**Hand-over after the visit: spin rinse dryer for a 150 mm wafer line**

The customer makes power devices in small lots. After wet cleaning, operators blow wafers off by hand and get water marks. They want a benchtop spin rinse dryer that takes one cassette of 25 wafers, and other small fabs have asked for the same. Plan on 200 a year.

**Work.** Six cassettes an hour, at up to 2,500 rpm. At least 5 l/min of rinse water, until the drain water reads 15 MΩ·cm. Cassettes are PFA, 143 mm long, 178 mm over the flanges, up to 152.4 mm high and 94 mm across the feet, and weigh 1.2 kg full. They always run full, topped up with dummies. Their flat finder can turn the flats whichever way we ask.

**Place.** A 900 mm high bench, loaded from the front. With the door shut: at most 460 mm wide, 760 mm high and 750 mm deep, pipe ends included. The bench allows 80 kg per machine. Inspection microscopes share it, and their image must stay steady.

**Services.** Deionised water at 1.7–2.1 bar and nitrogen at 2.1–2.4 bar, at most 150 l/min, both on 3/8 in flared tube, with a water return. Drain to 1 in and exhaust to 1½ in Schedule 40 pipe. 120 V on a 15 A circuit, by an IEC C19 cord.

**Cleanliness and safety.** Nothing that meets water, gas or wafers may shed particles or metal ions. The machine is wiped with dilute peroxide. The door must stay shut until the rotor has stopped, even if mains or gas fail.

**Money.** Works cost under $8,000, and no more than $20,000 for tooling. We are stainless and plastics fabricators. We have no moulding presses, and only two welders qualified for clean work.

## Design

**Where the cassette sits**

The first choice is how the wafers spin. I could hang two cassettes opposite each other round the axis. Each wafer's centre would then lie at least 75 mm out, and at 2,500 rpm a 27.6 g wafer would press on its slot with 0.0276 × 0.075 × 262² = 142 N. Single lots would also need a dummy cassette opposite. With one cassette on the axis, the wafers' centre of mass is only 1.6 mm off, and the force is 3 N. I take one cassette, wafers square to the axis.

That small offset is deliberate: it presses the wafers into the cassette. Below about 740 rpm gravity still wins when the open side points down, so a rod with a PTFE sleeve closes that side, 1.3 mm from the wafers. The flats must point away from it, which the customer's flat finder can arrange.

A vertical axis would be simple to seal, but door, rotor and motor need some 460 mm in line. Stood on the deck, that puts the mouth 530 mm above the bench, 1.43 m above the floor, and the operator lowers wafers in blind. I lay the axis back instead, 10° from horizontal, with the door in a sloping front. The bowl drains to a sump at its low rear end, and the cassette slides onto two stops if its friction coefficient is below tan 10° = 0.18.

**Rotor and balance**

The nest is 182 × 153.5 mm, and a 30° lead-in takes a cassette 2.5 mm off line. Four angle rails hold flanges and feet. The foot rails reach a radius of 129 mm, so ring and plate are 264 mm across. The bowl's bore is 285 mm, which leaves 10.5 mm to the wall and at least 9.5 mm to the nozzles.

The cassette's shape puts the load 8.7 mm off the axis: 1.2 × 8.7 = 10.4 kg·mm. I size the drive for 2,800 rpm, where that is 0.0104 × 293² = 900 N. As cassettes always run full, I balance the rotor for a full one, with two hollow tie rods and the wafer rod opposite the load. The price is that an empty rotor is just as far out the other way. The controller must therefore weigh the rotor at low speed, from its speed ripple, and refuse more than 2.5 kg·mm. That limit gives 215 N at top speed, and the overhang raises it to about 540 N on the front bearing, a 6206.

**Drive, and stopping upright**

A belt would shorten the machine, but it sheds dust, and I don't need the depth: with the motor in line the machine is 665 mm deep, pipe stubs included. A frameless brushless motor of 1.27 N·m turns the rotor directly. Between bowl and bearings stand a lip seal on a hardened, renewable spacer, a drained room, and a ferrofluid cartridge.

The rotor must stop upright and stay there while a cassette is pushed in. Holding it with the motor would need finer sensing and power with the door open. I use a heart-shaped cam and a roller on a lever. The cylinder's 140 N acts at 75 mm from the pivot and the roller at 50 mm, so the roller presses with 210 N. The cam rises 14 mm in half a turn, 4.46 mm per radian, which gives 0.94 N·m. An empty rotor's imbalance resists with only 0.1 N·m. Within a degree of the cam's tip the roller stalls, and the controller has to turn the rotor on.

**A seal that helps to lock**

A compressed gasket with a latch would be the more positive lock, but it puts sliding metal at the mouth of a clean bowl. An inflatable FKM seal round the door's window does both jobs while it keeps its gas; the list at the end shows why a bolt must back it up. At 1.4 bar it swells into a channel 1.5 mm deep in the bowl ring. A pressure switch behind the lower hinge feels the trapped gas, and a door switch and the stop button drop the contactor for motor and heaters.

If mains or gas fail, a resistor in the drive, on a normally closed relay, brakes the rotor, in an estimated 11 s. A 0.12 mm orifice lets the seal down in an estimated 20 s. Both times must be proved on the first machine.

**Water, gas and heat**

Eight PVDF swirl nozzles share one manifold and should pass 6.4 l/min at 1.9 bar. Eight 0.9 mm jets hold the dry gas to an estimated 125 l/min at 2.2 bar. Heating that by 75 K takes 2.6 g/s × 1.04 × 75 = 200 W, so a 375 W cartridge cycles on its thermostat. Two 250 W blankets keep the bowl warm.

The valves must shut when gas fails, so springs close them and pilot gas opens them. The spring holds 145 N. The medium at 2.4 bar pushes back with 83 N and seal friction takes 25 N, which leaves 37 N to shut the valve. To open, 2.1 bar on the 40 mm piston, less its 10 mm stem, gives 247 N, against 171 N of spring and the same friction. Three gas valves share one block.

The drain box holds the resistivity probe in a pool behind a weir, so the cell stays wet during the rinse.

**What the budget makes of the cabinet**

One mould for a panel this size would take most of the $20,000. At 200 a year I cut the cabinet from polypropylene sheet and hot-gas weld it, with tongues and grooves that locate the panels. It stands peroxide and is light: 6 mm sheet weighs 5.4 kg/m², against 11.9 for 1.5 mm stainless. The tooling money goes into moulds for the rubber, which an outside shop presses.

The welded bowl and rotor are of 316L, electropolished afterwards. To spare the two clean-work welders, rails, rods, the bowl's shell and its hub locate themselves in seats and holes. The cradle, tray and inner panels are laser-cut 304. The motor's stator and magnet rotor, drive, bearings, solenoids, heaters, switches and fittings are bought.

**Keeping the bench still**

Bowl, door, motor and cradle form one head on four rubber isolators. Above resonance, 2.5 kg·mm in a head of some 35 kg moves its centre of mass about 0.07 mm. The front leaves a 6.5 mm gap round most of the door, 9 mm at the hinge side, so the head has room to shake at speed. Its wider swing through resonance, and the force left on the bench, are still to be worked out from the isolators' stiffness.

**Assembly**

Base and drain box are welded first, then tray, isolators and cradle go in. The bowl enters from the front and is screwed to the motor mount. Shims then fill the gap between face plate and cradle, so welding errors don't strain the bowl. The motor follows from behind. The rotor goes in through the bowl's mouth on one bolt, and comes out the same way for cleaning. Door, valve panel, power panel, shelf and controller follow, and shroud and rear cover come last. All services enter by a fixed rear panel, so the shroud lifts off without breaking a line.

**Check against the brief**

One need in this list is missed, the door's lock, and it holds up the machine's release.

- Size and loading from the front: met, 416 × 665 × 688 mm with the door shut, against 460 × 750 × 760.
- Mass: 68 kg estimated against 80; to be weighed.
- Cassette: met on size when cold, 178 × 152.4 mm in a nest of 182 × 153.5, with rails for feet up to 94. Warmed by 60 K, the PFA grows 152.4 × 0.00012 × 60 = 1.1 mm in height and the steel only 0.15, which leaves almost no play, so the flange rails must move further from the foot rails. Seating by tilt alone is to be tested.
- Six an hour: my longest planned cycle is about 540 s, which leaves a minute for the swap; to be tested, as a slow rinse or a cooler bowl lengthens it.
- 2,500 rpm: the drive is rated for 2,800; to be tested with a full cassette.
- Rinse flow: about 6 l/min estimated at 1.7 bar; to be tested, as is reaching 15 MΩ·cm.
- Nitrogen: about 133 l/min estimated for drying at 2.4 bar, against 150; to be tested, as is the short purge of the water manifold. By a plain 4 mm way that purge could take some 250 l/min, so a 2 mm way in the water valve's body throttles it. Even without losses its 3.1 mm² pass only 128 l/min at 2.4 bar, and the low purge's 0.5 mm² another 21, which makes 149; the manifold clears more slowly for it. At a cold start the jets pass √(373/293) = 1.13 times as much at 20 °C as at 100 °C. If the 133 l/min hold for hot gas, that makes 150, with nothing to spare, so the jets must be drilled smaller.
- Supply: 1,370 W / 120 V = 11.4 A at rated load, against 15, and within the 80 %, 12 A, that the US code allows one plug-in machine; the drive's surge while it speeds the rotor up is to be tested. Blankets of 290 W each would warm the bowl faster, but bring the machine to 12.1 A, 0.1 A too much. Drive and 24 V supply can draw more amperes than their watts suggest, so the current at full load must be measured before the blankets are ordered.
- Pipe, tube and cord connections: met, with stubs of 33.4 and 48.3 mm, the outsides of 1 and 1½ in pipe, three 3/8 in flare unions and a C20 inlet for the C19 cord.
- Steady microscopes, particles, metal ions and wiping with peroxide: to be tested.
- Door shut until standstill: missed. There is neither a latch nor a friction brake, so this rests on the two times above and, if gas fails, on how soon the pressure switch reports it. A torn seal or a dead brake would free the door on a turning rotor, so a spring-driven bolt outside the bowl's mouth must hold it, drawn back by power only at proven standstill. The model doesn't have this bolt. Still to be worked out are its place on the face plate and its keeper on the door, a standstill signal that doesn't rest on the controller alone, and its wiring, as all 28 pins of the control plug are taken. Both times have to be proved as well. After a power cut the cassette then stays locked in until the mains return.
- Works cost and tooling: not costed; both must be priced against $8,000 and $20,000 before release.
- Two clean-work welders for 200 machines a year: not shown; the hours for each bowl and rotor have to be counted.

design.py (build123d, millimetres) builds the pieces and their assembly, and ends with product, the parts list, where each made piece names the folder of its shop programs. Its other words: bodies: what moves as one, the first standing still; joins: how the copies of a body hold; joints: a tree, each at 0 in the pose drawn; after: joints that move first; holds_by: the pair that keeps a setting, or hand, or load; stops: copies that meet at the end of a range; loops: pins that close a linkage; followers: pushed along until they touch; springs: their two ends; order: each copy with the way it comes from, and how far; show: about six seconds of the product at work; along: threaded on before the wire is fixed; bends: pressed aside as the other moves; yearly: how many are made in a year; spec: the ratings, loads, sizes and flows of such a product; drives: what moves each axis; tools: tool points with their payload; harnesses: wires and cables with their ends, holds and runs, cut to length. Part 1 of 7:

FILE: design.py
"""Benchtop spin rinse dryer for one cassette of 25 wafers of 150 mm."""

import math

from build123d import *


# ---------------------------------------------------------------- Standard sizes
CLEAR = {3: 3.4, 4: 4.5, 5: 5.5, 6: 6.6, 8: 9}
CAP_HEAD = {3: 5.5, 4: 7, 5: 8.5, 6: 10, 8: 13}
BUTTON_HEAD = {3: 5.7, 4: 7.6, 5: 9.5, 6: 10.5}
SUNK_HEAD = {3: 6.72, 4: 8.96}
HEX_KEY = {3: 2.5, 4: 3, 5: 4, 6: 5, 8: 6}
NUT = {3: (5.5, 2.4), 4: (7, 3.2), 5: (8, 4.7), 6: (10, 5.2), 8: (13, 6.8)}  # across flats, height
CLINCH = {3: (4.2, 6.3, 1.5), 4: (5.4, 7.9, 2), 5: (6.4, 8.7, 2), 6: (8.7, 11, 4)}  # hole, body, height
INSERT = {4: (5, 8), 5: (6, 10), 6: (7, 8)}  # hole, length
TOOTHED_WASHER = {4: (8, 0.5), 5: (10, 0.6)}  # DIN 6798 A: outside, thickness
STANDOFF_D, TAB_PITCH, LASER_PLAY = 4.2, 10, 0.3
G18, G14, G38 = 9.73, 13.16, 16.66  # ISO 228 pipe threads
PIPE_PITCH = {G18: 0.907, G14: 1.337, G38: 1.337, 5: 0.8}
PIPE_CORE = {G18: 8.8, G14: 11.8, G38: 15.3}
PORT_DEPTH = {G18: 9, G14: 11, G38: 11, 5: 6}
PORT_HOLE = {G18: 10.5, G14: 13.5, 5: 7}  # with room for the tap's lead
PORT_INSERT_L = 6
FITTING = {G14: (9, 19, 26, 6.4), G18: (7, 14, 22, 4), 5: (4, 8, 15, 2.5)}  # thread length, across flats, reach, bore
ELBOW_RISE, ELBOW_HEX_H, PLUG_HEAD = {G14: 13, G18: 11}, 5, (14, 3)

# ---------------------------------------------------------------- Cabinet
WIDTH, DEPTH, HEIGHT = 416, 635, 688
TILT = 10
SIN, COS, TAN = (f(math.radians(TILT)) for f in (math.sin, math.cos, math.tan))
FLOOR_GAP, DECK_Z, SLOPE_Z, CREASE_Z = 10, 70, 64, 558
PLATE, BEVEL, ROOF_BEVEL, SEAM_BEVEL, EDGE_BREAK = 12, 3, 2, 0.6, 1
SKIN, REAR_T = 6, 8
FASCIA_Y = (CREASE_Z - SLOPE_Z) * TAN
BASE_INSIDE, SHROUD_INSIDE = WIDTH - 2 * PLATE, WIDTH - 2 * SKIN
BASE_FRONT_TOP = SLOPE_Z - 0.6
DADO, DADO_PLAY, BASE_TONGUE, SKIN_TONGUE = 2, 0.1, PLATE / 2, SKIN / 2  # they locate the panels for welding
LIP_Z, LIP_LEAD_IN, SHROUD_PLAY, NOTCH_R = DECK_Z + 12, 2, 0.5, 3
DECK_W, REAR_W = BASE_INSIDE + 2 * DADO, SHROUD_INSIDE - 2 * SHROUD_PLAY
DECK_HOLE_DEPTH, SCUPPER, SCUPPER_X = 9.5, (70, 20, 3), -150
HAND_SLOT, HAND_SLOT_AT, HAND_SLOT_EDGE = (133, 26, 6), (354.5, 43), 1.5
SILL_T, SILL_Z = 20, (46, 86)
RIB_Y = (82, 270, 480, DEPTH - PLATE)
RIB_H = DECK_Z - PLATE - FLOOR_GAP - SKIN
FOOT_BLOCK, FOOT_THREAD, FOOT_HOLE = 50, 10, 20
FOOT_AT = [(side * (BASE_INSIDE - FOOT_BLOCK) / 2, y - FOOT_BLOCK / 2) for y in (RIB_Y[0], RIB_Y[-1]) for side in (-1, 1)]
PANEL_SPAN = (1.5, round((CREASE_Z - SLOPE_Z + BEVEL * SIN) / COS, 1))  # along the slope, up to the fascia
FRONT_SCREW_AT, FRONT_SCREW_SEAT, FRONT_SCREW_SINK = [(-164, 15.5), (164, 15.5)], 12, 8
OPENING, OPENING_AT = (249, 78, 7), (-34.5, 614)
UTILITY_TOP, CLEAT = 200, 16
CLEAT_X, REAR_SCREW_Z = (SHROUD_INSIDE - CLEAT) / 2, (110, 230, 440, 650)
VENT, VENT_PITCH, VENT_COUNT, VENT_Z = (70, 6), (90, 14), (3, 5), (280, 610)

# ---------------------------------------------------------------- Door
# The head's places are u (to the right) and v (up the slope) from the rotor's axis, and the depth behind the front face.
AXIS_X, AXIS_UP = -16, 272.5
DOOR_T, DOOR_LEFT, DOOR_RIGHT, DOOR_TOP, DOOR_BOTTOM = 19, -160, 165, 173, -217
DOOR_CUT_TOP, DOOR_CUT_BOTTOM, DOOR_CORNER, DOOR_NOSE, DOOR_EDGE = 78, 114, 10, 8, 1
DOOR_GAP, HINGE_SIDE_GAP, HINGE_SIDE_CORNER, NOTCH_CORNER = 6.5, 9, 19, 5
VIEW_D, VIEW_BEVEL_D, VIEW_BEVEL_DEPTH = 196, 217, 16
DOOR_SWING = 131
BLOCK_W, BLOCK_H, BLOCK_CORNER, BLOCK_GAP = 32, 52, 14, (1.5, 3.5)
BLOCK_U = DOOR_RIGHT - BLOCK_W / 2
UPPER_BLOCK_V, LOWER_BLOCK_V = DOOR_TOP - BLOCK_H / 2, DOOR_BOTTOM + BLOCK_H / 2
NOTCH_U, NOTCH_TOP, NOTCH_BOTTOM = DOOR_RIGHT - BLOCK_W - BLOCK_GAP[0], DOOR_TOP - BLOCK_H - BLOCK_GAP[1], DOOR_BOTTOM + BLOCK_H + BLOCK_GAP[1]
NOTCH_RELIEF, NOTCH_RELIEF_DEPTH = 1, 16
HINGE_U, HINGE_DEPTH = DOOR_RIGHT - DOOR_T / 2, DOOR_T / 2
HINGE_SCREW_U, HINGE_SCREW_PITCH, HINGE_SCREW_SEAT, HINGE_SCREW_SINK = 142.5, 33.4, 11, 6.5
HINGE_SCREW_AT = [(HINGE_SCREW_U, v + side * HINGE_SCREW_PITCH / 2) for v in (UPPER_BLOCK_V, LOWER_BLOCK_V) for side in (1, -1)]
PIN_COLLAR = (10, 3)
HINGE_SLEEVE_D, HINGE_SLEEVE_FLANGE = 9, 1.5
PIN_D, PIN_L, PIN_IN_DOOR, PIN_BORE, PIN_RING_AT, PIN_GROOVE, PIN_SLOT = 6, 40, 18, 2.5, 5, (4.4, 1.4), (1, 1.5)
PIN_TAIL_D, LOWER_PIN_L = 4.5, 62
PIN_LEAD_IN, PIN_LEAD_ANGLE, PIN_LEAD_EDGE_R = 2, 15, 0.5  # ISO 3601-2, for the lower pin's O-ring: depth, slope to the axis, radius on both edges
PIN_MOUTH_D = PIN_D + 2 * PIN_LEAD_IN * math.tan(math.radians(PIN_LEAD_ANGLE))
HANDLE_L, HANDLE_T, HANDLE_RISE, HANDLE_LIP, HANDLE_CORNER = 148, 1.5, 12, 12, 3
HANDLE_FLANGE, HANDLE_SEAT, HANDLE_HOLE_DEPTH = 18, 15, 11
HANDLE_POCKET, HANDLE_RELIEF_L = (2 * HANDLE_FLANGE + 2, HANDLE_L + 5, 3.5), HANDLE_L + 0.6
HANDLE_SCREW_AT = [(DOOR_LEFT + 10.5, v) for v in (-60, 0, 60)]
WINDOW_SCREW_PITCH, WINDOW_SCREW_SEAT, WINDOW_SCREW_SINK = 192, 9, 7.5
WINDOW_WASHER, WINDOW_SLOT = (8, 4.3, 0.5), 1  # ISO 7092; the slots let the door grow 0.5 more than the window
WINDOW_D, WINDOW_LIP_D, WINDOW_T, WINDOW_LEAD_IN, WINDOW_HOLE_DEPTH, CHANNEL_EDGE_R = 281, 279, 28, 2, 10, 0.5
SEAL_ROOT_D, SEAL_D, SEAL_SPAN, SEAL_WALL, SEAL_FEED = 250, 280, (32, 42), 1, 4  # deflated
SEAL_FOLD, SEAL_NIPPLE = (2, 5.5), (4.4, 2, 5)  # the fold's width and depth; the nipple's outside, bore and length
SEAL_W, SEAL_ROOT_H, SEAL_SHOULDER_D = SEAL_SPAN[1] - SEAL_SPAN[0], 7, 257
SEAL_BLOCK, SEAL_BLOCK_FOOT, SEAL_BLOCK_STUD_X, SEAL_SWITCH_Z = (20, 20, 28), (42, 5), (17, 27), 13  # the foot's length and thickness
SEAL_SPIGOT, SPIGOT_LEAD_IN, SPIGOT_RING_SEAT = (6, 5), 0.6, (8.2, 2)  # diameters and lengths
GAS_V, GAS_PLUG_SEAT, GAS_PLUG_SINK = -74, 10, 3
GAS_U, GAS_WAY, GAS_CROSS_WAY, GAS_PLUG_L, GAS_RING_SEAT = 92, 3, 5, 4, (8, 1.15)
GAS_CROSS_L = DOOR_RIGHT - GAS_U + GAS_WAY
DOOR_SWITCH_AT, DOOR_SWITCH_NOSE, DOOR_SWITCH_PITCH = (-146, 83), (18, 12), 26
MAGNET, MAGNET_HOLE, MAGNET_SCREW_DEPTH = (10, 4), 10.2, 14
BUTTON_U, STOP_V, START_V, BUTTON_HOLE = -155, -159, -212, 42
BEZEL_D, BEZEL_H, BUTTON_D, BUTTON_THREAD, BUTTON_STROKE = 30, 14, 25, 22, 3
BUTTON_L, DOOR_SWITCH_L = 36, 18

# ---------------------------------------------------------------- Face plate and bowl
FACE_DEPTH, FACE_T, FACE_FLANGE, SEAL_PORT_HOLE = 20, 3, 22, 6.6
FACE_BACK = FACE_DEPTH + FACE_T
FACE_U, FACE_V = (-181, 198), (-237, 190)
SPARE_HOLE, SPARE_HOLE_V = 25, 153
BOWL_R, BOWL_T, BOWL_CORNER = 142.5, 2, 12
BOWL_OUT = BOWL_R + BOWL_T
RIM_R, RING_R, RING_END, CHANNEL_R = 145, 148.5, 48, 144
SHELL_START, SHELL_END, BOWL_END = 45, 212, 246
HUB_D, HUB_STEP_D, HUB_END, HUB_CIRCLE, HUB_HOLE_DEPTH = 170, 160, 264, 148, 12
HUB_ANGLES = [quarter + side * 15 for quarter in range(0, 360, 90) for side in (-1, 1)]
SUMP_W, SUMP_SPAN, SUMP_WALL, SUMP_V, SUMP_CORNER = 46, (130, BOWL_END - BOWL_CORNER), 4, -186, 8.5
SPOUT_D, SPOUT_WALL, SPOUT_V, SPOUT_END, SUMP_OUTLET = 38.1, 1.5, -164.5, 296, 34
HOSE_D, HOSE_SPAN, HOSE_CLAMP_AT = 46, (266, 374), (280, 354)
WATER_ANGLE, GAS_ANGLE, SPRAY_DEPTH = 130, 40, 136
PAD, PAD_T, PAD_R, PAD_HOLE, PAD_HOLE_DEPTH = (40, 130), 15, 154.5, 13, 8.5
PAD_CORNER, PAD_PLAY, TROUGH_W, TROUGH_FLOOR, TROUGH_R = 5, 0.05, 20, 3.5, 3
GASKET_W, GASKET_T, GASKET_SEAT = 19.6, 1.5, (20, 1.2)
NOZZLES, NOZZLE_PITCH, NOZZLE_THREAD, NOZZLE_SHANK, NOZZLE_ORIFICE, JET_D = 8, 15, 8, 7, 1.4, 0.9
NOZZLE_Y = [(k - (NOZZLES - 1) / 2) * NOZZLE_PITCH for k in range(NOZZLES)]
NOZZLE_ROW = (NOZZLES - 1) * NOZZLE_PITCH
PAD_SCREW_AT = [(x, y) for x in (-14.5, 14.5) for y in (-58, 0, 58)]
WATER_MANIFOLD_H, WATER_GALLERY_Z, GALLERY_L = 29, 16, 122
NOZZLE_HEX, NOZZLE_COLLAR, NOZZLE_L, NOZZLE_BORE, SWIRL_ROOM, NOZZLE_RELIEF = (10, 11), (9.5, 6), 13, (4.5, 13), (3.7, 16), (6.7, 1.5)
SWIRL_T, SWIRL_GRIP, SWIRL_WAY, SWIRL_CIRCLE, SWIRL_ANGLE = 2.5, 0.08, 1.1, 1.9, 30
HEATER_MANIFOLD_H, GAS_GALLERY_Z, HEATER_Z, HEATER_INLET_Y, HEATER_LINK_Y, CUT_OUT_Y = 49, 9, 31, 40, -54, 0
GAS_GALLERY_D, HEATER_LINK_D, CUT_OUT_HOLE_DEPTH, GAS_PROBE, GAS_PROBE_HEX = 8, 5, 6, (5, 22), (14, 6)
HEATER_PORTS = [(1, HEATER_Z, G38, GALLERY_L), (1, GAS_GALLERY_Z, G18, PAD[1] / 2), (-1, GAS_GALLERY_Z, G18, PORT_HOLE[G18])]  # rear or front end, height, thread, depth drilled
BLANKET, BLANKET_T, BLANKET_ANGLES, THERMOSTAT_H, HEATER_CAP = (152, 197), 1.5, (204, 336), 12, 20

# ---------------------------------------------------------------- Rotor
ROTOR_POSE = 180
ROTOR_D, ROTOR_BORE, ROTOR_T, ROTOR_FRONT, ROTOR_BACK = 264, 208, 6, 62, 221
CAGE_START = ROTOR_FRONT + ROTOR_T
CAGE_L = ROTOR_BACK - CAGE_START
BALANCE_HOLES = [(99, 76, 4), (82, 94, 7), (66, 95, 5)]
RING_BALANCE_HOLES, PLATE_BALANCE_D, PLATE_BALANCE_AT = [(-113, 46, 8)], 11, [(-22, 114), (0, 116), (22, 114)]  # they leave under 0.02 kg mm in each plane
RAIL_X, RAIL_Y, RAIL_WEB, RAIL_LIP, RAIL_T = 94, 62, 29, 14, 3  # nest of 182 by 153.5 for a SEMI E1 150 mm cassette, 178 over its flanges
FOOT_RAIL_AT = (33, -94.5)  # for feet up to 94 across
NEST_LEAD_IN, NEST_LEAD_ANGLE = 4.4, 30  # its depth, and its slope to the axis
TENON_L, RAIL_TENON_W, RAIL_TENON_AT, MORTISE, MORTISE_DEPTH = 1.5, 12, 13, (11.4, 3.1), 1.6
LEDGE_D, LEDGE_Y, LEDGE_L, LEDGE_NOSE = 10, 39, 150, 6
LEDGE_X = RAIL_X - RAIL_T - LEDGE_D / 2
ROD_D, ROD_REACH, GUIDE_R, GUIDE_ANGLE, GUIDE_BEND = 8, 120, 84.5, 122, 16
TIE_D, TIE_BORE, TIE_AT = 12, 8, (56, 97)
WAFER_D, WAFER_OFFSET, WAFER_GAP = 150, 2.5, 1.3
WAFER_ROD_D, SLEEVE_D, SLEEVE_BORE, SLEEVE_GAP = 12, 14, 12.2, 0.5
WAFER_ROD_R, SLEEVE_L = WAFER_D / 2 - WAFER_OFFSET + WAFER_GAP + SLEEVE_D / 2, CAGE_L - ROTOR_T - 2 * SLEEVE_GAP
ROD_LUG_HEAD, ROD_LUG_CORNER, LUG_SCREW_Y, LUG_SCREW_PITCH = (22, 10), 4, 117, 12
LUG_SCREW_AT = [(side * LUG_SCREW_PITCH / 2, LUG_SCREW_Y) for side in (-1, 1)]
CASSETTE_H, CASSETTE_KG, WAFERS_KG, FLAT_SHIFT = 152.4, 0.51, 0.69, 0.9  # a wafer's centre of mass lies so far from its centre, away from its flat
LOAD_KG = round(CASSETTE_KG + WAFERS_KG, 2)
LOAD_Y = (CASSETTE_KG * (FOOT_RAIL_AT[1] + CASSETTE_H / 2) + WAFERS_KG * (FLAT_SHIFT - WAFER_OFFSET)) / LOAD_KG
CASSETTE_L, STOP_X, STOP_D, STOP_H, ROD_SHANK, ROD_PLAY = 143, 45, 12, 8, 6, 0.1
STEM_SPIGOT, STEM_FLANGE, STEM_PILOT, STEM_BORE, STEM_END, DRIVE_PIN, DRIVE_PIN_DEPTH = 30, (60, 5), 20, 8.2, 268, (4, 10), 242
BOLT_RING_D, PILOT_GROOVE, PILOT_RING_DEPTH = 11.6, (17.7, 2), 260
STEM_NECK, NECK_END, SOCKET_LEAD_IN = 22, 247, 3  # the socket's wider mouth lets the O-ring pass the drive slot untouched
PILOT_GROOVE_SPAN = (PILOT_RING_DEPTH - PILOT_GROOVE[1] / 2, PILOT_RING_DEPTH + PILOT_GROOVE[1] / 2)
BOLT_THREAD, BOLT_THREAD_SPAN, BOLT_RING_SEAT, BOLT_COLLAR, BOLT_HEAD = 8, (272, 294), 1.15, (20, 2), (13, 5)

# ---------------------------------------------------------------- Motor and seals
MOUNT_T, MOUNT_W, MOUNT_V, MOUNT_EARTH_AT = 12, 200, (-135, 92), (0, -115)
MOUNT_CUT, MOUNT_CORNER, MOTOR_FACE = 52, 10, HUB_END + MOUNT_T
MOUNT_TENON_W, MOUNT_TENON_V, HOUSING_EARTH_V = 20, (0, -105), 36
SHAFT_NOSE, SHAFT_END, SHAFT_D, SHAFT_BORE, TAIL_D, TAIL_FLAT = 238, 455, 30, 16, 24, 1.2
FRONT_SHOULDER_D, REAR_SHOULDER_D, OUTER_SHOULDER_D, HOUSING_WALL_T = 37, 31, 55, 6
RETAINER_DEPTH, RETAINER_L, RETAINER_D, RETAINER_GRIP, CONE_DEPTH, CONE_ANGLE = 274, 24, 12, 0.04, 288, 118
CONE_SLOPE = 1 / math.tan(math.radians(CONE_ANGLE / 2)) / 2  # depth for each mm of diameter
SHAFT_BORE_DEPTH = CONE_DEPTH + CONE_SLOPE * (SHAFT_BORE - RETAINER_D)
SPACER_D, SPACER_GROOVE, SPACER_RING_DEPTH, LIP_SEAL, LIP_SEAL_DEPTH = 35, (32.3, 2), 252, (50, 7), 248
CARTRIDGE_D, CARTRIDGE_SPAN, CARTRIDGE_FLANGE, CARTRIDGE_CIRCLE = 70, (258, 286), (96, 7), 83
DRAIN_ROOM = (LIP_SEAL_DEPTH + LIP_SEAL[1], CARTRIDGE_SPAN[0])
HUB_WEEP_D, DRIP_GROOVE, HUB_GROOVE, HUB_RING_DEPTH, END_PLAY = 4.5, (33, 1.5), (72.3, 2), 260.5, 0.2
FERRO_SLEEVE_D, FERRO_SLEEVE_SPAN = 42, (260, 284.5)
FRONT_BEARING, REAR_BEARING, ROLLER = (30, 62, 16), (25, 52, 15), (5, 16, 5)  # 6206, 6205, 625
FRONT_BEARING_DEPTH, REAR_BEARING_DEPTH, WAVE_SPRING_H = CARTRIDGE_SPAN[1], 388, 2
CIRCLIP, BORE_CIRCLIP, BEARING_FLOAT = (28.6, 38, 1.5), (46, 55, 2), 0.3  # DIN 471 30, DIN 472 52
FRONT_SEAT_D, REAR_SEAT_D, SEAT_RELIEF = FRONT_BEARING[0] + 0.01, REAR_BEARING[0] + 0.01, (0.6, 2)  # k5; the relief's undersize and width
CIRCLIP_GROOVE_W, BORE_GROOVE_W, DRIVE_SLOT_W, FLAT_L = CIRCLIP[2] + 0.1, BORE_CIRCLIP[2] + 0.15, DRIVE_PIN[0] + 0.1, 12
SHOULDER_DEPTH, REAR_SEAT_END, SOCKET_END = FRONT_BEARING_DEPTH + FRONT_BEARING[2], REAR_BEARING_DEPTH + REAR_BEARING[2] + 1, STEM_END + 2
STATOR_D, STATOR_BORE, STACK_SPAN, END_TURNS, MAGNET_ROTOR = 90, 54, (324, 364), 12, (32, 52.6)
MOTOR_D, MOTOR_FLANGE, MOTOR_FLANGE_D, MOTOR_FLANGE_T, MOTOR_CIRCLE, HOUSING_END = 112, 120, 160, 12, 136, 392
STATOR_SEAT_D, STATOR_STOP_D, MOTOR_HOLE_DEPTH, BELL_HOLE_DEPTH, BELL_BOSS_D, BELL_BORE = STATOR_D + 0.05, STATOR_D - 4, 12, 16, 64, 34
FIN_ROOT_D, FIN_GAP, FIN_DEPTHS = 100, 4, range(294, 362, 8)
BELL_END, BELL_NOSE, BELL_CIRCLE, BELL_SCREW_SEAT, BELL_SINK = 410, 382, 101, 9, 6
LEAD_DEPTH, LEAD_ANGLE, LEAD_THREAD, LEAD_SEAT = 380, 45, 12, (20, 1.5)

# ---------------------------------------------------------------- Positioner and speed sensor
CARRIER_T, CARRIER_U, CARRIER_V = 8, (-62, 56), (-78, 152)
CARRIER_FOOT, CARRIER_HIP_V, CARRIER_SHOULDER_V, CARRIER_CORNERS, CARRIER_BORE, CARRIER_BACK = 48, -40, 56, (6, 10), 30, BELL_END + CARRIER_T
CAM_PITCH_R, CAM_RISE, ROLLER_LIFT, CAM_SPAN, CAM_HUB_D, CAM_SCREW_DEPTH = 32, 14, 2, (423, 432), 40, 440
DISC_D, DISC_T, DISC_DEPTH, DISC_SLOTS, DISC_CIRCLE, TOP_RPM = 80, 1.5, 452, 30, 32, 2800
DISC_BORE, DISC_SLOT, DISC_TRACK, WEIGHT_D, WEIGHT_T = TAIL_D + LASER_PLAY, (5, 3.5), 71, 66, 8
STROKE, CYLINDER, CYLINDER_L, CYLINDER_V, CYLINDER_SCREW_PITCH, PISTON_ROD_D = 24, 45, 64, 86, 40, 12  # the roller seats with 1 of the cylinder's 25 in hand
LEVER_DEPTH, LEVER_T, LEVER_W, PIVOT_D = CARRIER_BACK + CYLINDER / 2, 6, 14, 6
POST_FLATS, POST_THREAD, POST_THREAD_L, POST_RELIEF, POST_SHOULDER = 12, 6, 7.5, (4.6, 1.5), LEVER_DEPTH - LEVER_T / 2 - 0.1
CLIP_DEPTH, CLIP_GROOVE = LEVER_DEPTH + LEVER_T / 2 + 0.15, (5, 0.75)  # DIN 6799 5
ROLLER_SPACER, CLEVIS_W, CLEVIS_PIN_HEAD, CAM_FLANK, CAM_STEPS = (8, 5.1), 14, (10, 2), 178, 22
ROLLER_V = CAM_PITCH_R + CAM_RISE + ROLLER_LIFT
PIVOT_U, PIVOT_V = -50, (CAM_PITCH_R + ROLLER_V) / 2
LEVER_ANGLE = math.degrees(math.atan2(ROLLER_V - PIVOT_V, -PIVOT_U))
ROLLER_ARM, ROLLER_DEPTH = math.hypot(PIVOT_U, ROLLER_V - PIVOT_V), 425
CLEVIS_U, CLEVIS_V = PIVOT_U + STROKE / 2 / math.tan(math.radians(LEVER_ANGLE)), PIVOT_V + STROKE / 2
MICROSWITCH, MICROSWITCH_X, MICROSWITCH_HOLES = (28, 16, 10.3), -9, [(-20.2, 2.8), (2, 13.1)]  # DIN 41635 A, from its plunger
PLUNGER_ARM, PLUNGER_D, PLUNGER_L, SWITCH_BLOCK_H = 37, 4, 5, 17
PLUNGER_OUT, PLUNGER_STROKE = 0.9, 1.9  # pressed 0.7 past its operating point, with 0.3 of overtravel left
SWITCH_SEAT = Pos(PIVOT_U, PIVOT_V) * Rot(0, 0, LEVER_ANGLE) * Pos(PLUNGER_ARM, LEVER_W / 2 + PLUNGER_OUT)
BRACKET_V, BRACKET_W, BRACKET_T, BRACKET_REACH = -55, 36, 2, 56
BRACKET_SCREW_AT = [(-10, -70), (10, -70)]
SENSOR_DEPTH, SENSOR_BOARD, SENSOR_STANDOFF, SENSOR_PITCH = DISC_DEPTH + DISC_T / 2, (36, 36), 8, 26
BOARD_T, OPTICAL_SWITCH, OPTICAL_SLOT = 1.6, (6.4, 13.8, 10.8), (5, 8.2)  # ITR9608-F

# ---------------------------------------------------------------- Tray and cradle
TRAY_W, TRAY_H, TRAY_T, TRAY_FLANGE, TRAY_Y = 288, 16, 2, 22, (60, 345)
TRAY_SCREW_AT = [(AXIS_X + side * (TRAY_W / 2 + 12), y) for y in (110, 300) for side in (-1, 1)]
ISOLATOR, ISOLATOR_STUD, ISOLATOR_U, ISOLATOR_Y = (30, 20), 12, 123, (82, 323)
TRAY_Z = DECK_Z + TRAY_H
CRADLE_Z = TRAY_Z + ISOLATOR[1]
CHEEK_T, CHEEK_BEND, CHEEK_FOOT, CHEEK_TAB, CHEEK_TAB_V, CHEEK_WAIST_V, CHEEK_TOP_V = 4, 5, 40, 34, (-208, -134), -120, 20
CHEEK_HEEL_H, CHEEK_POST_SPAN, CHEEK_CORNER, CHEEK_WAIST_R, CHEEK_HEEL_R = 60, (HUB_END - 8, MOTOR_FACE + 10), 5, 12, 20
FACE_STUD_U, FACE_STUD_V, FACE_STUD_HOLE, CHEEK_TIE_Y, CHEEK_TIE_Z = 122, (-195, -147), 7, (270, 160), CRADLE_Z + 44
FACE_EARTH_AT, CHEEK_EARTH_AT, SEAL_LEAD_Y, SEAL_LEAD_Z = (140, -105), (130, 68), (315, 180), CRADLE_Z + 22
SHIM, SHIM_T = 20, 2
TAB_DEPTH = FACE_BACK + SHIM_T

# ---------------------------------------------------------------- Drain box and utilities
BOX_W, BOX_H, BOX_Y, BOX_WALL, LID_T, LID_GASKET_T = 120, 90, (395, 600), 6, 8, 2
BOX_L, BOX_MID, BOX_TOP = BOX_Y[1] - BOX_Y[0], sum(BOX_Y) / 2, DECK_Z + BOX_H
BOX_TOP_T, LID_L, LID_SCREW_X, SCREEN_Y, SCREEN_T, PROBE_Y, PROBE_H = PLATE - DADO, 84, 45, 540, 3, 555, 44
SCREEN_SLOT, SCREEN_PITCH, SCREEN_SLOTS, SCREEN_PLAY, SCREEN_TENON = (38, 3), (6, 42), (16, 2), 0.5, 80
WEIR_Y, WEIR_H, WEEP_D, LID_FOAM_T, LID_RIM, LID_INSERT_HOLE, LID_KEY = 573, 24, 6, 3, 1.5, 8.5, 10
LID_Y = BOX_Y[1] - LID_L / 2
INLET_SPAN, INLET_BORE = (346, 400), 32
DRAIN_PIPE, DRAIN_HOLE, DRAIN_AT = (33.4, 26.6), 35, (-45, 93)  # 1 in Schedule 40
EXHAUST_PIPE, EXHAUST_HOLE, EXHAUST_AT = (48.3, 40.9), 50, (9, 130)  # 1 1/2 in Schedule 40
STUB_END, STUB_PLAY = DEPTH + 30, 0.1
BULKHEAD_THREAD, BULKHEAD_HOLE, BULKHEAD_REACH = 16, 16.5, 34
MAINS_AT, MAINS_CUTOUT, MAINS_L, MAINS_PINS = (155, 145), (32, 25), 46, [(-6.5, -4), (6.5, -4), (0, 4)]  # IEC 60320 C20: line, neutral and earth, seen from outside
MAINS_POCKET, MAINS_WALL = (44, 37, 6), 3  # the wall is thinned to what its catches grip

# ---------------------------------------------------------------- Side panels and valves
PANEL_T, PANEL_FLANGE, PANEL_Y, SHELF_Z = 2, 26, (395, 608), 560
VALVE_PANEL_X, POWER_PANEL_X, FLANGE_HOLE = -100, 72, 14
FOOT_SCREW_Y, SHELF_SCREW_Y = (470, 530, 590), (415, 590)
PANEL_HOLE_X = (VALVE_PANEL_X - FLANGE_HOLE, POWER_PANEL_X + FLANGE_HOLE)
FOOT_SCREW_AT, SHELF_SCREW_AT = ([(x, y) for x in PANEL_HOLE_X for y in row] for row in (FOOT_SCREW_Y, SHELF_SCREW_Y))
SHELF_X, SHELF_FRONT, SHELF_FLANGE = (-176, 140), 106, 24
STIFFENER, STIFFENER_Z, BRACE_Y, BRACE_Z, BRACE_SCREW_Z = 22, (DECK_Z + 15, SHELF_Z - 15), PANEL_Y[1] + 3 * PANEL_T, (360, 540), (372, 450, 528)
BRACE_SCREW_AT = [(x, z) for x in (VALVE_PANEL_X + FLANGE_HOLE, POWER_PANEL_X - FLANGE_HOLE) for z in BRACE_SCREW_Z]
VALVE, BODY_H, PORT_Z, SEAT_Z, SEAT_D, SEAT_BORE, CAVITY_D, CAVITY_Z = 48, 30, 13, 26, 11, 7, 28, 22
INLET_WAY, OUTLET_X, OUTLET_WAY, SIDE_WAY, PURGE_WAY, BLEED_JET = 8, 10.5, 6, 4, 2, (5, 5, 0.8)
VALVE_SCREW_PITCH, VALVE_HOLE_DEPTH, FIXING_HOLE_DEPTH, VALVE_LIFT = 36, 12.5, 12.5, 2
DIAPHRAGM_D, DIAPHRAGM_T, BEAD_T, BEAD_SEAT, FOLD_D, FOLD_R = 35, 0.8, 1.5, (37, 1.2), 21, 2
BARREL_H, PISTON_BORE, PISTON_FLOOR, PISTON_SPAN, STEM_D, STEM_RING_Z = 28, 40, 14, (15, 22), 10, 7.5
STEM_GROOVE, PISTON_GROOVE, BORE_LEAD_IN, STEM_LEAD_IN = (7.3, 2), (36.4, 2.6), 1, 0.6
PILOT_Z, PILOT_WAY, PILOT_RISER, LEAK_ROOM_H, LEAK_VENT = 8, 2.5, 2, 3.5, 1.5
PILOT_RISER_X, LEAK_VENT_Z, SOLENOID_OUTLET_X, SMALL_HOLE_DEPTH = -12, 2.4, 2, 8
CAP_H, CAP_VENT, SPRING_D, SPRING_WIRE, SPRING_COILS, SPRING_FREE_L, SPRING_L = 17, 2, 22, 2.5, 3.5, 31, 20
POPPET_D, POPPET_COLLAR, POPPET_THREAD, POPPET_RELIEF, POPPET_STUD = 12, 7, 5, (4, 2), 12
WATER_VALVE_AT, WATER_VALVE_FIXING = (425, 137), [(-17, 17), (17, -17)]
GAS_BLOCK_AT, GAS_BLOCK_L, GAS_BLOCK_FIXING = (450, 415), 150, [(-17, 25), (17, -25)]
GAS_STATIONS = [(-50, G18), (0, G18), (50, G14)]  # manifold purge, low purge, dry
FILTER, RELIEF_VALVE_L, RELIEF_BORE, RELIEF_WAY, RELIEF_Y = (24, 80), 40, 7, 7.5, GAS_STATIONS[0][0]
REGULATOR_W, REGULATOR_SPAN, REGULATOR_L, GAUGE = 18, (6, 28), 58, (23, 16)
PILOT_AT, PILOT_BAR, PILOT_FIXING, PILOT_GALLERY, PILOT_GALLERY_D, PILOT_GALLERY_L = (590, 425), (24, 130, 25), [(5, -34), (5, 34)], (-5, 13), 5, 111
SOLENOIDS, SOLENOID_PITCH, SOLENOID_BASE, SOLENOID_SCREW_AT = 6, 17, (24, 15, 14), [(-9, -4.5), (9, 4.5)]
SOLENOID_Y = [(k - (SOLENOIDS - 1) / 2) * SOLENOID_PITCH for k in range(SOLENOIDS)]
GROMMET_HOLE, VALVE_GROMMET_AT, POWER_GROMMET_AT = 25, (532, 315), [(437, 335), (530, 345)]
SHELF_GROMMET_AT = [(-150, 495), (-150, 556), (-78, 550), (48, 535), (115, 560)]
SOLENOID_COIL, SOLENOID_SOCKET_Z, PRESSURE_SWITCH_L = (12, 42), 34, 34
TIE_MOUNT, WIRE_CLIP, TUBE_D = (19, 5), (4, 9, 0.6, 11), {G14: 9.53, G18: 6.35, 5: 4}

# ---------------------------------------------------------------- Electrics
DRIVE_AT, DRIVE, DRIVE_BASE, DRIVE_PITCH = (470, 464), (100, 140, 48), (100, 168, 4), (80, 154)
DRIVE_SOCKETS, DRIVE_SOCKET_Z = {"motor": (-25, 16.5, 7.5, 6), "mains": (2, 21, 15.5, 8), "signals": (34, 13, 11.5, 6)}, 26  # place, width, height and depth in its lower face
DIN_AT, DIN_L, DIN_RAIL, DIN_SCREW_PITCH = (500, 215), 190, (35, 27, 7.5, 1), 176  # EN 60715 top-hat rail
DUCT, DUCT_Z, DUCT_SLOT, DUCT_PITCH, DUCT_SLOTS = (25, 40, 1.5), (128, 302), 9, 15, 12
RAIL_UNITS = {"Power supply": (447, 40, 90, 96, 4), "Contactor": (492, 45, 77, 86, 5), "Terminal strip": (552.5, 75, 48, 40, 15)}  # y, width, height, depth, terminals in a row
TERMINAL_SINK, EARTH_AT, LUG_T = 22, (565, 96), 0.8

# ---------------------------------------------------------------- Controller
MEMBRANE_T, KEY_RISE, KEY_WALL = 0.3, 0.8, 0.1
DISPLAY, DISPLAY_AT = (215, 26, 3), (-13, 25)
KEY_Y, KEY_H, KEY_PADS = -6.5, 21, [(-15, 21), (22.5, 44), (71.5, 43)]  # middle and width of mode, cursor and digit pads
KEY_X = (-15, 11.5, 34.5, 59.5, 82)
ROCKER_AT, ROCKER, ROCKER_CUTOUT, ROCKER_THROW = (111, 11), (19, 29), (22, 33), 24
CASE, CASE_T, FRONT_PLATE_T, CASE_LIP = (275, 104, 240), 1.5, 2.5, 16
CASE_FRONT = MEMBRANE_T + FRONT_PLATE_T
BEZEL_STUD_AT = [(-122, -40), (0, -40), (122, -40), (122, 43), (-68, 44)]
COVER_SCREW_Y, COVER_SCREW_Z, CASE_SCREW_AT = (40, 200), 10, [(x, y) for x in (-122, 122) for y in (60, 130)]
KEY_HOLES, CASE_VENT, CASE_VENT_PITCH, CASE_VENTS, CASE_VENT_Z = (14, 10), (50, 4), 12, 12, 58
STANDOFF_H, DISPLAY_STANDOFF_H, BOARD_INSET = 12, 10, 4
DISPLAY_BOARD, DISPLAY_BOARD_AT, DIGITS_X = (224, 78), (-14, 8), (-97, -23, 66)
DISPLAY_POST_AT = [(x, -27) for x in (-122, -72, -2, 47, 94)] + [(x, 43) for x in (-122, -14, 94)]
LOGIC_BOARD, LOGIC_BOARD_AT = (180, 90), (-20, 80)
RELAY_BOARD, RELAY_BOARD_AT = (220, 90), (0, 180)
DISPLAY_RIBBON_X, DISPLAY_HEADER_Y, LOGIC_HEADER_Y, RELAY_RIBBON_X, RELAY_RIBBON_Y = -78, 4, 54, 0, (104, 158)
SIGNAL_PLUG_AT, VALVE_PLUG_AT, HEATER_BLOCK_AT = (-88, 108), (-48, 156), (80, 142)
CONNECTOR_X, FUSE_X, REAR_PARTS_Z, CASE_EARTH_AT = (-60, 105), (30, 60), 72, (122, 155)
CONNECTOR, FUSE_HOLDER = (32, 40, 16, 14), (12, 16, 10, 38)  # thread, flange, length outside and inside
CONNECTOR_THREAD, FUSE_THREAD, BREAKER_L, BREAKER_TABS = CONNECTOR[0], FUSE_HOLDER[0], 36, (11, 20)

# ---------------------------------------------------------------- Plugs: their nets, from pin 1 on
KEY_NETS, SOLENOID_NETS = [f"KEY{k}" for k in range(1, len(KEY_X) + 1)], [f"VALVE{k}" for k in range(1, SOLENOIDS + 1)]
SWITCH_NETS = ["START", "STOP", "DOOR", "PRESSURE"]
DISPLAY_RIBBON = ["+5V", "+5V", "GND", "MOSI", "GND", "SCK", "GND", "LOAD", "GND", *KEY_NETS]
RELAY_RIBBON = ["+5V", "+5V", "GND", "GND", *[f"{net}_IN" for net in SWITCH_NETS], "GND", *[f"{net}_ON" for net in (*SOLENOID_NETS, "COIL", "GAS", "BOWL")], "GND", "GND"]
SENSOR_PLUG, DRIVE_PLUG, PROBE_PLUG = ["+5V", "SPEED", "GND"], ["SET", "RUN", "GND"], ["CELL_A", "CELL_B", "TEMP", "GND"]
SIGNAL_PLUG = SENSOR_PLUG + DRIVE_PLUG + PROBE_PLUG
VALVE_PLUG = ["SUPPLY", "GND", *SOLENOID_NETS, "+24V", "+24V", "PRESSURE", "+24V", "START", "STOP", "STOP", "DOOR", "DOOR", "COIL"]
CONTROL_PLUG = VALVE_PLUG + SIGNAL_PLUG
POWER_PLUG = ["L", "N", "L_FUSED", "N_SWITCHED", "L_GAS", "L_BOWL", "PE"]

# ---------------------------------------------------------------- Frames
FLIP = Rot(180, 0, 0)
UPRIGHT = Rot(90, 0, 0)  # z toward the viewer
REARWARD = Rot(-90, 0, 0)
RIGHTWARD = Plane.YZ.location
LEFTWARD = Plane((0, 0, 0), x_dir=(0, -1, 0), z_dir=(-1, 0, 0)).location
SLOPE = Location((0, 0, SLOPE_Z), (90 - TILT, 0, 0))
HEAD = SLOPE * Pos(AXIS_X, AXIS_UP)
ROTOR = HEAD * Rot(0, 0, ROTOR_POSE)
CONTROLLER = Pos(OPENING_AT[0], FASCIA_Y + PLATE + 1, OPENING_AT[1]) * UPRIGHT
CHASSIS = Pos(CONTROLLER.position + Vector(0, CASE_FRONT, -CASE[1] / 2))


def head(u, v, depth):
    return HEAD * Pos(u, v, -depth)


def radial(angle, radius):
    """On the bowl's wall: z outward, y toward the rear."""
    return Rot(0, 0, angle - 90) * REARWARD * Pos(0, 0, radius)


def wet_side(y, z):
    return Pos(VALVE_PANEL_X, y, z) * LEFTWARD


def dry_side(y, z):
    return Pos(POWER_PANEL_X, y, z) * RIGHTWARD


def on_circle(d, angles):
    return [(d / 2 * math.cos(math.radians(a)), d / 2 * math.sin(math.radians(a))) for a in angles]


def corners(w, h, at=(0, 0)):
    return [(at[0] + x * w / 2, at[1] + y * h / 2) for y in (-1, 1) for x in (-1, 1)]


def relative(at, origin):
    return at[0] - origin[0], at[1] - origin[1]


def board_holes(size, at=(0, 0)):
    return [(at[0] + x * (size[0] / 2 - BOARD_INSET), at[1] + y * (size[1] / 2 - BOARD_INSET)) for y in (-1, 1) for x in (-1, 0, 1)]


SQUARE, DIAGONAL, THIRDS = (0, 90, 180, 270), (45, 135, 225, 315), (30, 150, 270)


# ---------------------------------------------------------------- Sketches and features
def outline(*points):
    """A closed outline; a third number is the radius of that corner."""
    with BuildSketch() as sketch:
        Polygon(*[p[:2] for p in points], align=None)
        for x, y, radius in (p for p in points if len(p) == 3):
            fillet(sketch.vertices().sort_by_distance((x, y, 0))[0], radius)
    return sketch.sketch


def symmetric(*side):
    """An outline of that side and its mirror image."""
    return outline(*side, *[(-x, *rest) for x, *rest in side[::-1]])


def half_section(*points):
    """(diameter, z) round the section of a turned piece."""
    return Plane.XZ * outline(*[(p[0] / 2, *p[1:]) for p in points])


def axial_section(front, *points):
    """(diameter, depth) round the section of a piece on the rotor's axis, whose origin lies at the depth front."""
    return half_section(*[(p[0], front - p[1], *p[2:]) for p in points])


def folded(t, radius, *points):
    """The section of a sheet with square bends: the points run along one face, and the metal lies to their left."""
    path = [Vector(*p) for p in points]
    ways = [(b - a).normalized() for a, b in zip(path, path[1:])]
    lefts = [Vector(-way.Y, way.X) * t for way in ways]
    near, far = [points[0]], [tuple(path[0] + lefts[0])[:2]]
    for k, corner in enumerate(path[1:-1]):
        outer = ways[k].cross(ways[k + 1]).Z > 0
        near.append((corner.X, corner.Y, radius + t * outer))
        far.append((*tuple(corner + lefts[k] + lefts[k + 1])[:2], radius + t * (not outer)))
    return outline(*near, points[-1], tuple(path[-1] + lefts[-1])[:2], *far[::-1])


def drill(at, way, d, depth, pointed=False):
    add(Solid.make_cylinder(d / 2, depth, Plane(at, z_dir=way)), mode=Mode.SUBTRACT)
    if pointed:
        add(Solid.make_cone(d / 2, 0, 0.3 * d, Plane(at, z_dir=way).offset(depth)), mode=Mode.SUBTRACT)


def drill_port(at, way, size, bore, depth):
    """A tapped port, and the passage that goes on from it."""
    drill(at, way, size, PORT_HOLE[size])
    drill(at, way, bore, depth)


def holes(places, d):
    with Locations(*places):
        Hole(d / 2)


def dadoes(rooms):
    """Straight grooves and rebates, each by its spans in x, y and z."""
    for spans in rooms:
        with Locations(tuple(sum(span) / 2 for span in spans)):
            Box(*[abs(end - start) for start, end in spans], mode=Mode.SUBTRACT)


def centred(size):
    return -size / 2, size / 2


def insert_hole(d):
    """Diameter and depth of a blind hole for that insert."""
    return INSERT[d][0], INSERT[d][1] + 2


def hexagon(flats, z=0):
    with BuildSketch(Plane.XY.offset(z)) as sketch:
        RegularPolygon(flats / 2, 6, major_radius=False)
    return sketch.sketch


ABOVE, BELOW = (Align.CENTER, Align.CENTER, Align.MIN), (Align.CENTER, Align.CENTER, Align.MAX)
PLUS_X, MINUS_X, PLUS_Y, MINUS_Y, UP, DOWN = (1, 0, 0), (-1, 0, 0), (0, 1, 0), (0, -1, 0), (0, 0, 1), (0, 0, -1)


def top_face(part):
    return part.faces().sort_by(Axis.Z)[-1]


def tube(outer, inner, length):
    with BuildPart() as part:
        Cylinder(outer / 2, length, align=ABOVE)
        Hole(inner / 2)
    return part.part


def rod(d, length, edge):
    with BuildPart() as part:
        Cylinder(d / 2, length, align=ABOVE)
        chamfer(part.edges().filter_by(GeomType.CIRCLE), edge)
    return part.part


def behind_front(z, depth=PLATE):
    """The y at the height z, at that depth behind the sloping front."""
    return depth / COS + (z - SLOPE_Z) * TAN


def slope_height(y, depth=PLATE):
    """The z at which that depth behind the sloping front reaches y."""
    return SLOPE_Z + (y - depth / COS) / TAN


# ---------------------------------------------------------------- Base
def edge_grooves(inside, tongue, span):
    """In the back of a front plate, for the tongues of the two sides."""
    return [((side * inside / 2, side * (inside / 2 + tongue + DADO_PLAY)), span, IN_BACK) for side in (-1, 1)]


# The joints of its panels
IN_BACK, DECK_FRONT, DECK_SPAN, RIB_SPANS = (-PLATE, DADO - PLATE), PLATE + SILL_T - DADO, (DECK_Z - PLATE, DECK_Z + DADO_PLAY), [(y, y + PLATE + DADO_PLAY) for y in RIB_Y]
DECK_DADOES, DECK_REBATE = [(centred(DECK_W), span, IN_BACK) for span in RIB_SPANS], (centred(DECK_W), (DEPTH - REAR_T, DEPTH), (-DADO, 0))
BOX_SEAT_W = PLATE - DADO + DADO_PLAY
BOX_SEATS = [((AXIS_X - BOX_W / 2, AXIS_X + BOX_W / 2), (y, y + BOX_SEAT_W), (-DADO, 0)) for y in (BOX_Y[0], BOX_Y[1] - BOX_SEAT_W)]
BASE_GROOVES, BASE_REBATE = edge_grooves(BASE_INSIDE, BASE_TONGUE, (0, BASE_FRONT_TOP - FLOOR_GAP)), (centred(BASE_INSIDE), (0, SKIN), IN_BACK)
SIDE_DADOES = [((PLATE - DADO, DEPTH), span, IN_BACK) for span in (DECK_SPAN, (FLOOR_GAP, FLOOR_GAP + SKIN))] + [(span, (FLOOR_GAP, DECK_Z - PLATE), IN_BACK) for span in RIB_SPANS]
LIP_REBATE, TONGUE_REBATE = ((PLATE, DEPTH), (DECK_Z, LIP_Z), (-SKIN - SHROUD_PLAY, 0)), ((PLATE - DADO, PLATE), (FLOOR_GAP, DECK_Z), (BASE_TONGUE - PLATE, 0))


def make_deck():
    """Carries the head's tray and both side panels on brass inserts, in blind holes that let no spill into the base"""
    with BuildPart() as part:
        with Locations((0, (DEPTH + DECK_FRONT) / 2)):
            Box(DECK_W, DEPTH - DECK_FRONT, PLATE, align=BELOW)
        with Locations(*TRAY_SCREW_AT, *FOOT_SCREW_AT):
            Hole(INSERT[6][0] / 2, DECK_HOLE_DEPTH)
        dadoes([*DECK_DADOES, DECK_REBATE])
        with BuildSketch(), Locations(*[(AXIS_X, sum(span) / 2) for _, span, _ in BOX_SEATS]):
            SlotCenterToCenter(BOX_W, BOX_SEAT_W)
        extrude(amount=-DADO, mode=Mode.SUBTRACT)
    return part.part


def make_base_front():
    with BuildPart() as part:
        Box(WIDTH, BASE_FRONT_TOP - FLOOR_GAP, PLATE, align=(Align.CENTER, Align.MIN, Align.MAX))
        chamfer(top_face(part).edges().sort_by(Axis.Y)[1:], BEVEL)
        dadoes([*BASE_GROOVES, BASE_REBATE])
    return part.part

def make_right_base_side():
    """The hand slot lies right under the deck, for lifting. The lip guides the shroud down and makes the deck a drip tray."""
    nose = PLATE - DADO
    with BuildPart() as part:
        extrude(outline((nose, FLOOR_GAP), (DEPTH, FLOOR_GAP), (DEPTH, LIP_Z), (behind_front(LIP_Z), LIP_Z), (nose, slope_height(nose))), -PLATE)
        with BuildSketch(), Locations(HAND_SLOT_AT):
            RectangleRounded(*HAND_SLOT)
        extrude(amount=-PLATE, mode=Mode.SUBTRACT)
        chamfer([edge for face in part.faces().filter_by(Axis.Z) for edge in face.inner_wires()[0].edges()], HAND_SLOT_EDGE)
        dadoes([*SIDE_DADOES, LIP_REBATE, TONGUE_REBATE])
        chamfer(part.faces().sort_by(Axis.Y)[-1].edges().sort_by(Axis.Z)[-1], LIP_LEAD_IN)
    return part.part


def make_left_base_side():
    return mirror(make_right_base_side(), Plane.YZ)


def make_base_rib():
    """Three stiffen the deck, the fourth is the rear wall"""
    with BuildPart() as part:
        Box(DECK_W, RIB_H + DADO, PLATE, align=(Align.CENTER, Align.MIN, Align.MAX))
    return part.part


def make_base_floor():
    """Closes the base from below."""
    with BuildPart() as part:
        with Locations((0, (DEPTH + PLATE - DADO) / 2)):
            Box(DECK_W, DEPTH - PLATE + DADO, SKIN, align=ABOVE)
        holes(FOOT_AT, FOOT_HOLE)
    return part.part


SILL_SECTION = [(PLATE, SILL_Z[0]), (PLATE + SILL_T, SILL_Z[0]), (PLATE + SILL_T, SILL_Z[1]), (behind_front(SILL_Z[1]), SILL_Z[1]), (PLATE, slope_height(PLATE))]
SILL_DADO = (centred(BASE_INSIDE), (DECK_FRONT, PLATE + SILL_T), DECK_SPAN)
SILL_INSERTS = [SLOPE * Pos(x, v, -PLATE) for x, v in FRONT_SCREW_AT]


def make_sill():
    """The front panel is screwed to its sloping face"""
    with BuildPart() as part:
        extrude(Plane.YZ * outline(*SILL_SECTION), BASE_INSIDE / 2, both=True)
        dadoes([SILL_DADO])
        for at in SILL_INSERTS:
            drill(at.position, (0, COS, -SIN), *insert_hole(5))
    return part.part


def make_foot_block():
    """Tapped for a levelling foot"""
    with BuildPart() as part:
        Box(FOOT_BLOCK, FOOT_BLOCK, RIB_H, align=BELOW)
        Hole(FOOT_THREAD / 2)
    return part.part


BULKHEAD_AT = [(VALVE_PANEL_X - PORT_Z, WATER_VALVE_AT[1] + k * (VALVE / 2 + ELBOW_RISE[G14])) for k in (0, -1, 1)]  # water, return, nitrogen


def make_utility_panel():
    """All lines enter here, so the shroud comes off without breaking one. A scupper on the wet side drains the deck"""
    shoulder = LIP_Z + NOTCH_R + SHROUD_PLAY
    side = [(BASE_INSIDE / 2, DECK_Z - DADO), (BASE_INSIDE / 2, shoulder, NOTCH_R), (REAR_W / 2, shoulder), (REAR_W / 2, UTILITY_TOP)]
    with BuildPart() as part:
        extrude(symmetric(*side), -REAR_T)
        holes(BULKHEAD_AT, BULKHEAD_HOLE)
        holes([DRAIN_AT], DRAIN_HOLE)
        holes([EXHAUST_AT], EXHAUST_HOLE)
        holes([(side * CLEAT_X, REAR_SCREW_Z[0]) for side in (-1, 1)], CLEAR[4])
        with BuildSketch(), Locations(MAINS_AT):
            RectangleRounded(*MAINS_CUTOUT, 3)
        with BuildSketch(), Locations((SCUPPER_X, DECK_Z)):
            RectangleRounded(*SCUPPER)
        extrude(amount=-REAR_T, mode=Mode.SUBTRACT)
        with BuildSketch(), Locations(MAINS_AT):
            RectangleRounded(*MAINS_POCKET)
        extrude(amount=MAINS_WALL - REAR_T, mode=Mode.SUBTRACT)
    return part.part


# ---------------------------------------------------------------- Shroud
# The joints of its panels
FASCIA_H = HEIGHT - CREASE_Z
FRONT_GROOVES, FASCIA_GROOVES = (edge_grooves(SHROUD_INSIDE, SKIN_TONGUE, span) for span in (PANEL_SPAN, (0, FASCIA_H)))
FASCIA_REBATE = (centred(SHROUD_INSIDE), (FASCIA_H - SKIN, FASCIA_H), IN_BACK)
ROOF_REBATE = ((FASCIA_Y + PLATE - DADO, DEPTH), (HEIGHT - SKIN, HEIGHT), (-SKIN, DADO - SKIN))
CLEAT_DADO = ((DEPTH - REAR_T - CLEAT - DADO_PLAY, DEPTH - REAR_T), (DECK_Z, HEIGHT), (-SKIN, DADO - SKIN))


def door_left_side(gap):
    """The four corners on the handle's side, from the top down, standing off the door by gap."""
    slip, radius = gap * math.tan(math.radians(22.5)), DOOR_CORNER + gap
    return [(DOOR_LEFT + DOOR_CUT_TOP - slip, DOOR_TOP + gap, radius), (DOOR_LEFT - gap, DOOR_TOP - DOOR_CUT_TOP + slip, radius),
            (DOOR_LEFT - gap, DOOR_BOTTOM + DOOR_CUT_BOTTOM - slip, radius), (DOOR_LEFT + DOOR_CUT_BOTTOM - slip, DOOR_BOTTOM - gap, radius)]


def make_front_panel():
    right, radius = DOOR_RIGHT + HINGE_SIDE_GAP, HINGE_SIDE_CORNER
    cut_out = outline(*door_left_side(DOOR_GAP), (right, DOOR_BOTTOM - DOOR_GAP, radius), (right, DOOR_TOP + DOOR_GAP, radius))
    with BuildPart() as part:
        with Locations((0, sum(PANEL_SPAN) / 2)):
            Box(WIDTH, PANEL_SPAN[1] - PANEL_SPAN[0], PLATE, align=BELOW)
        extrude(Pos(AXIS_X, AXIS_UP) * cut_out, -PLATE, mode=Mode.SUBTRACT)
        holes([(AXIS_X + BUTTON_U, AXIS_UP + v) for v in (STOP_V, START_V)], BUTTON_HOLE)
        chamfer(top_face(part).edges(), BEVEL)
        with Locations(*FRONT_SCREW_AT):
            CounterBoreHole(CLEAR[5] / 2, FRONT_SCREW_SEAT / 2, FRONT_SCREW_SINK)
        dadoes(FRONT_GROOVES)
    return part.part


def make_fascia():
    with BuildPart() as part:
        Box(WIDTH, FASCIA_H, PLATE, align=(Align.CENTER, Align.MIN, Align.MAX))
        with BuildSketch(), Locations((OPENING_AT[0], OPENING_AT[1] - CREASE_Z)):
            RectangleRounded(*OPENING)
        extrude(amount=-PLATE, mode=Mode.SUBTRACT)
        chamfer(top_face(part).edges(), BEVEL)
        dadoes([*FASCIA_GROOVES, FASCIA_REBATE])
    return part.part


def front_line(depth):
    """From the roof down to the deck, at that depth behind fascia and front panel."""
    return [(FASCIA_Y + depth, HEIGHT), (FASCIA_Y + depth, slope_height(FASCIA_Y + depth, depth)), (behind_front(DECK_Z, depth), DECK_Z)]
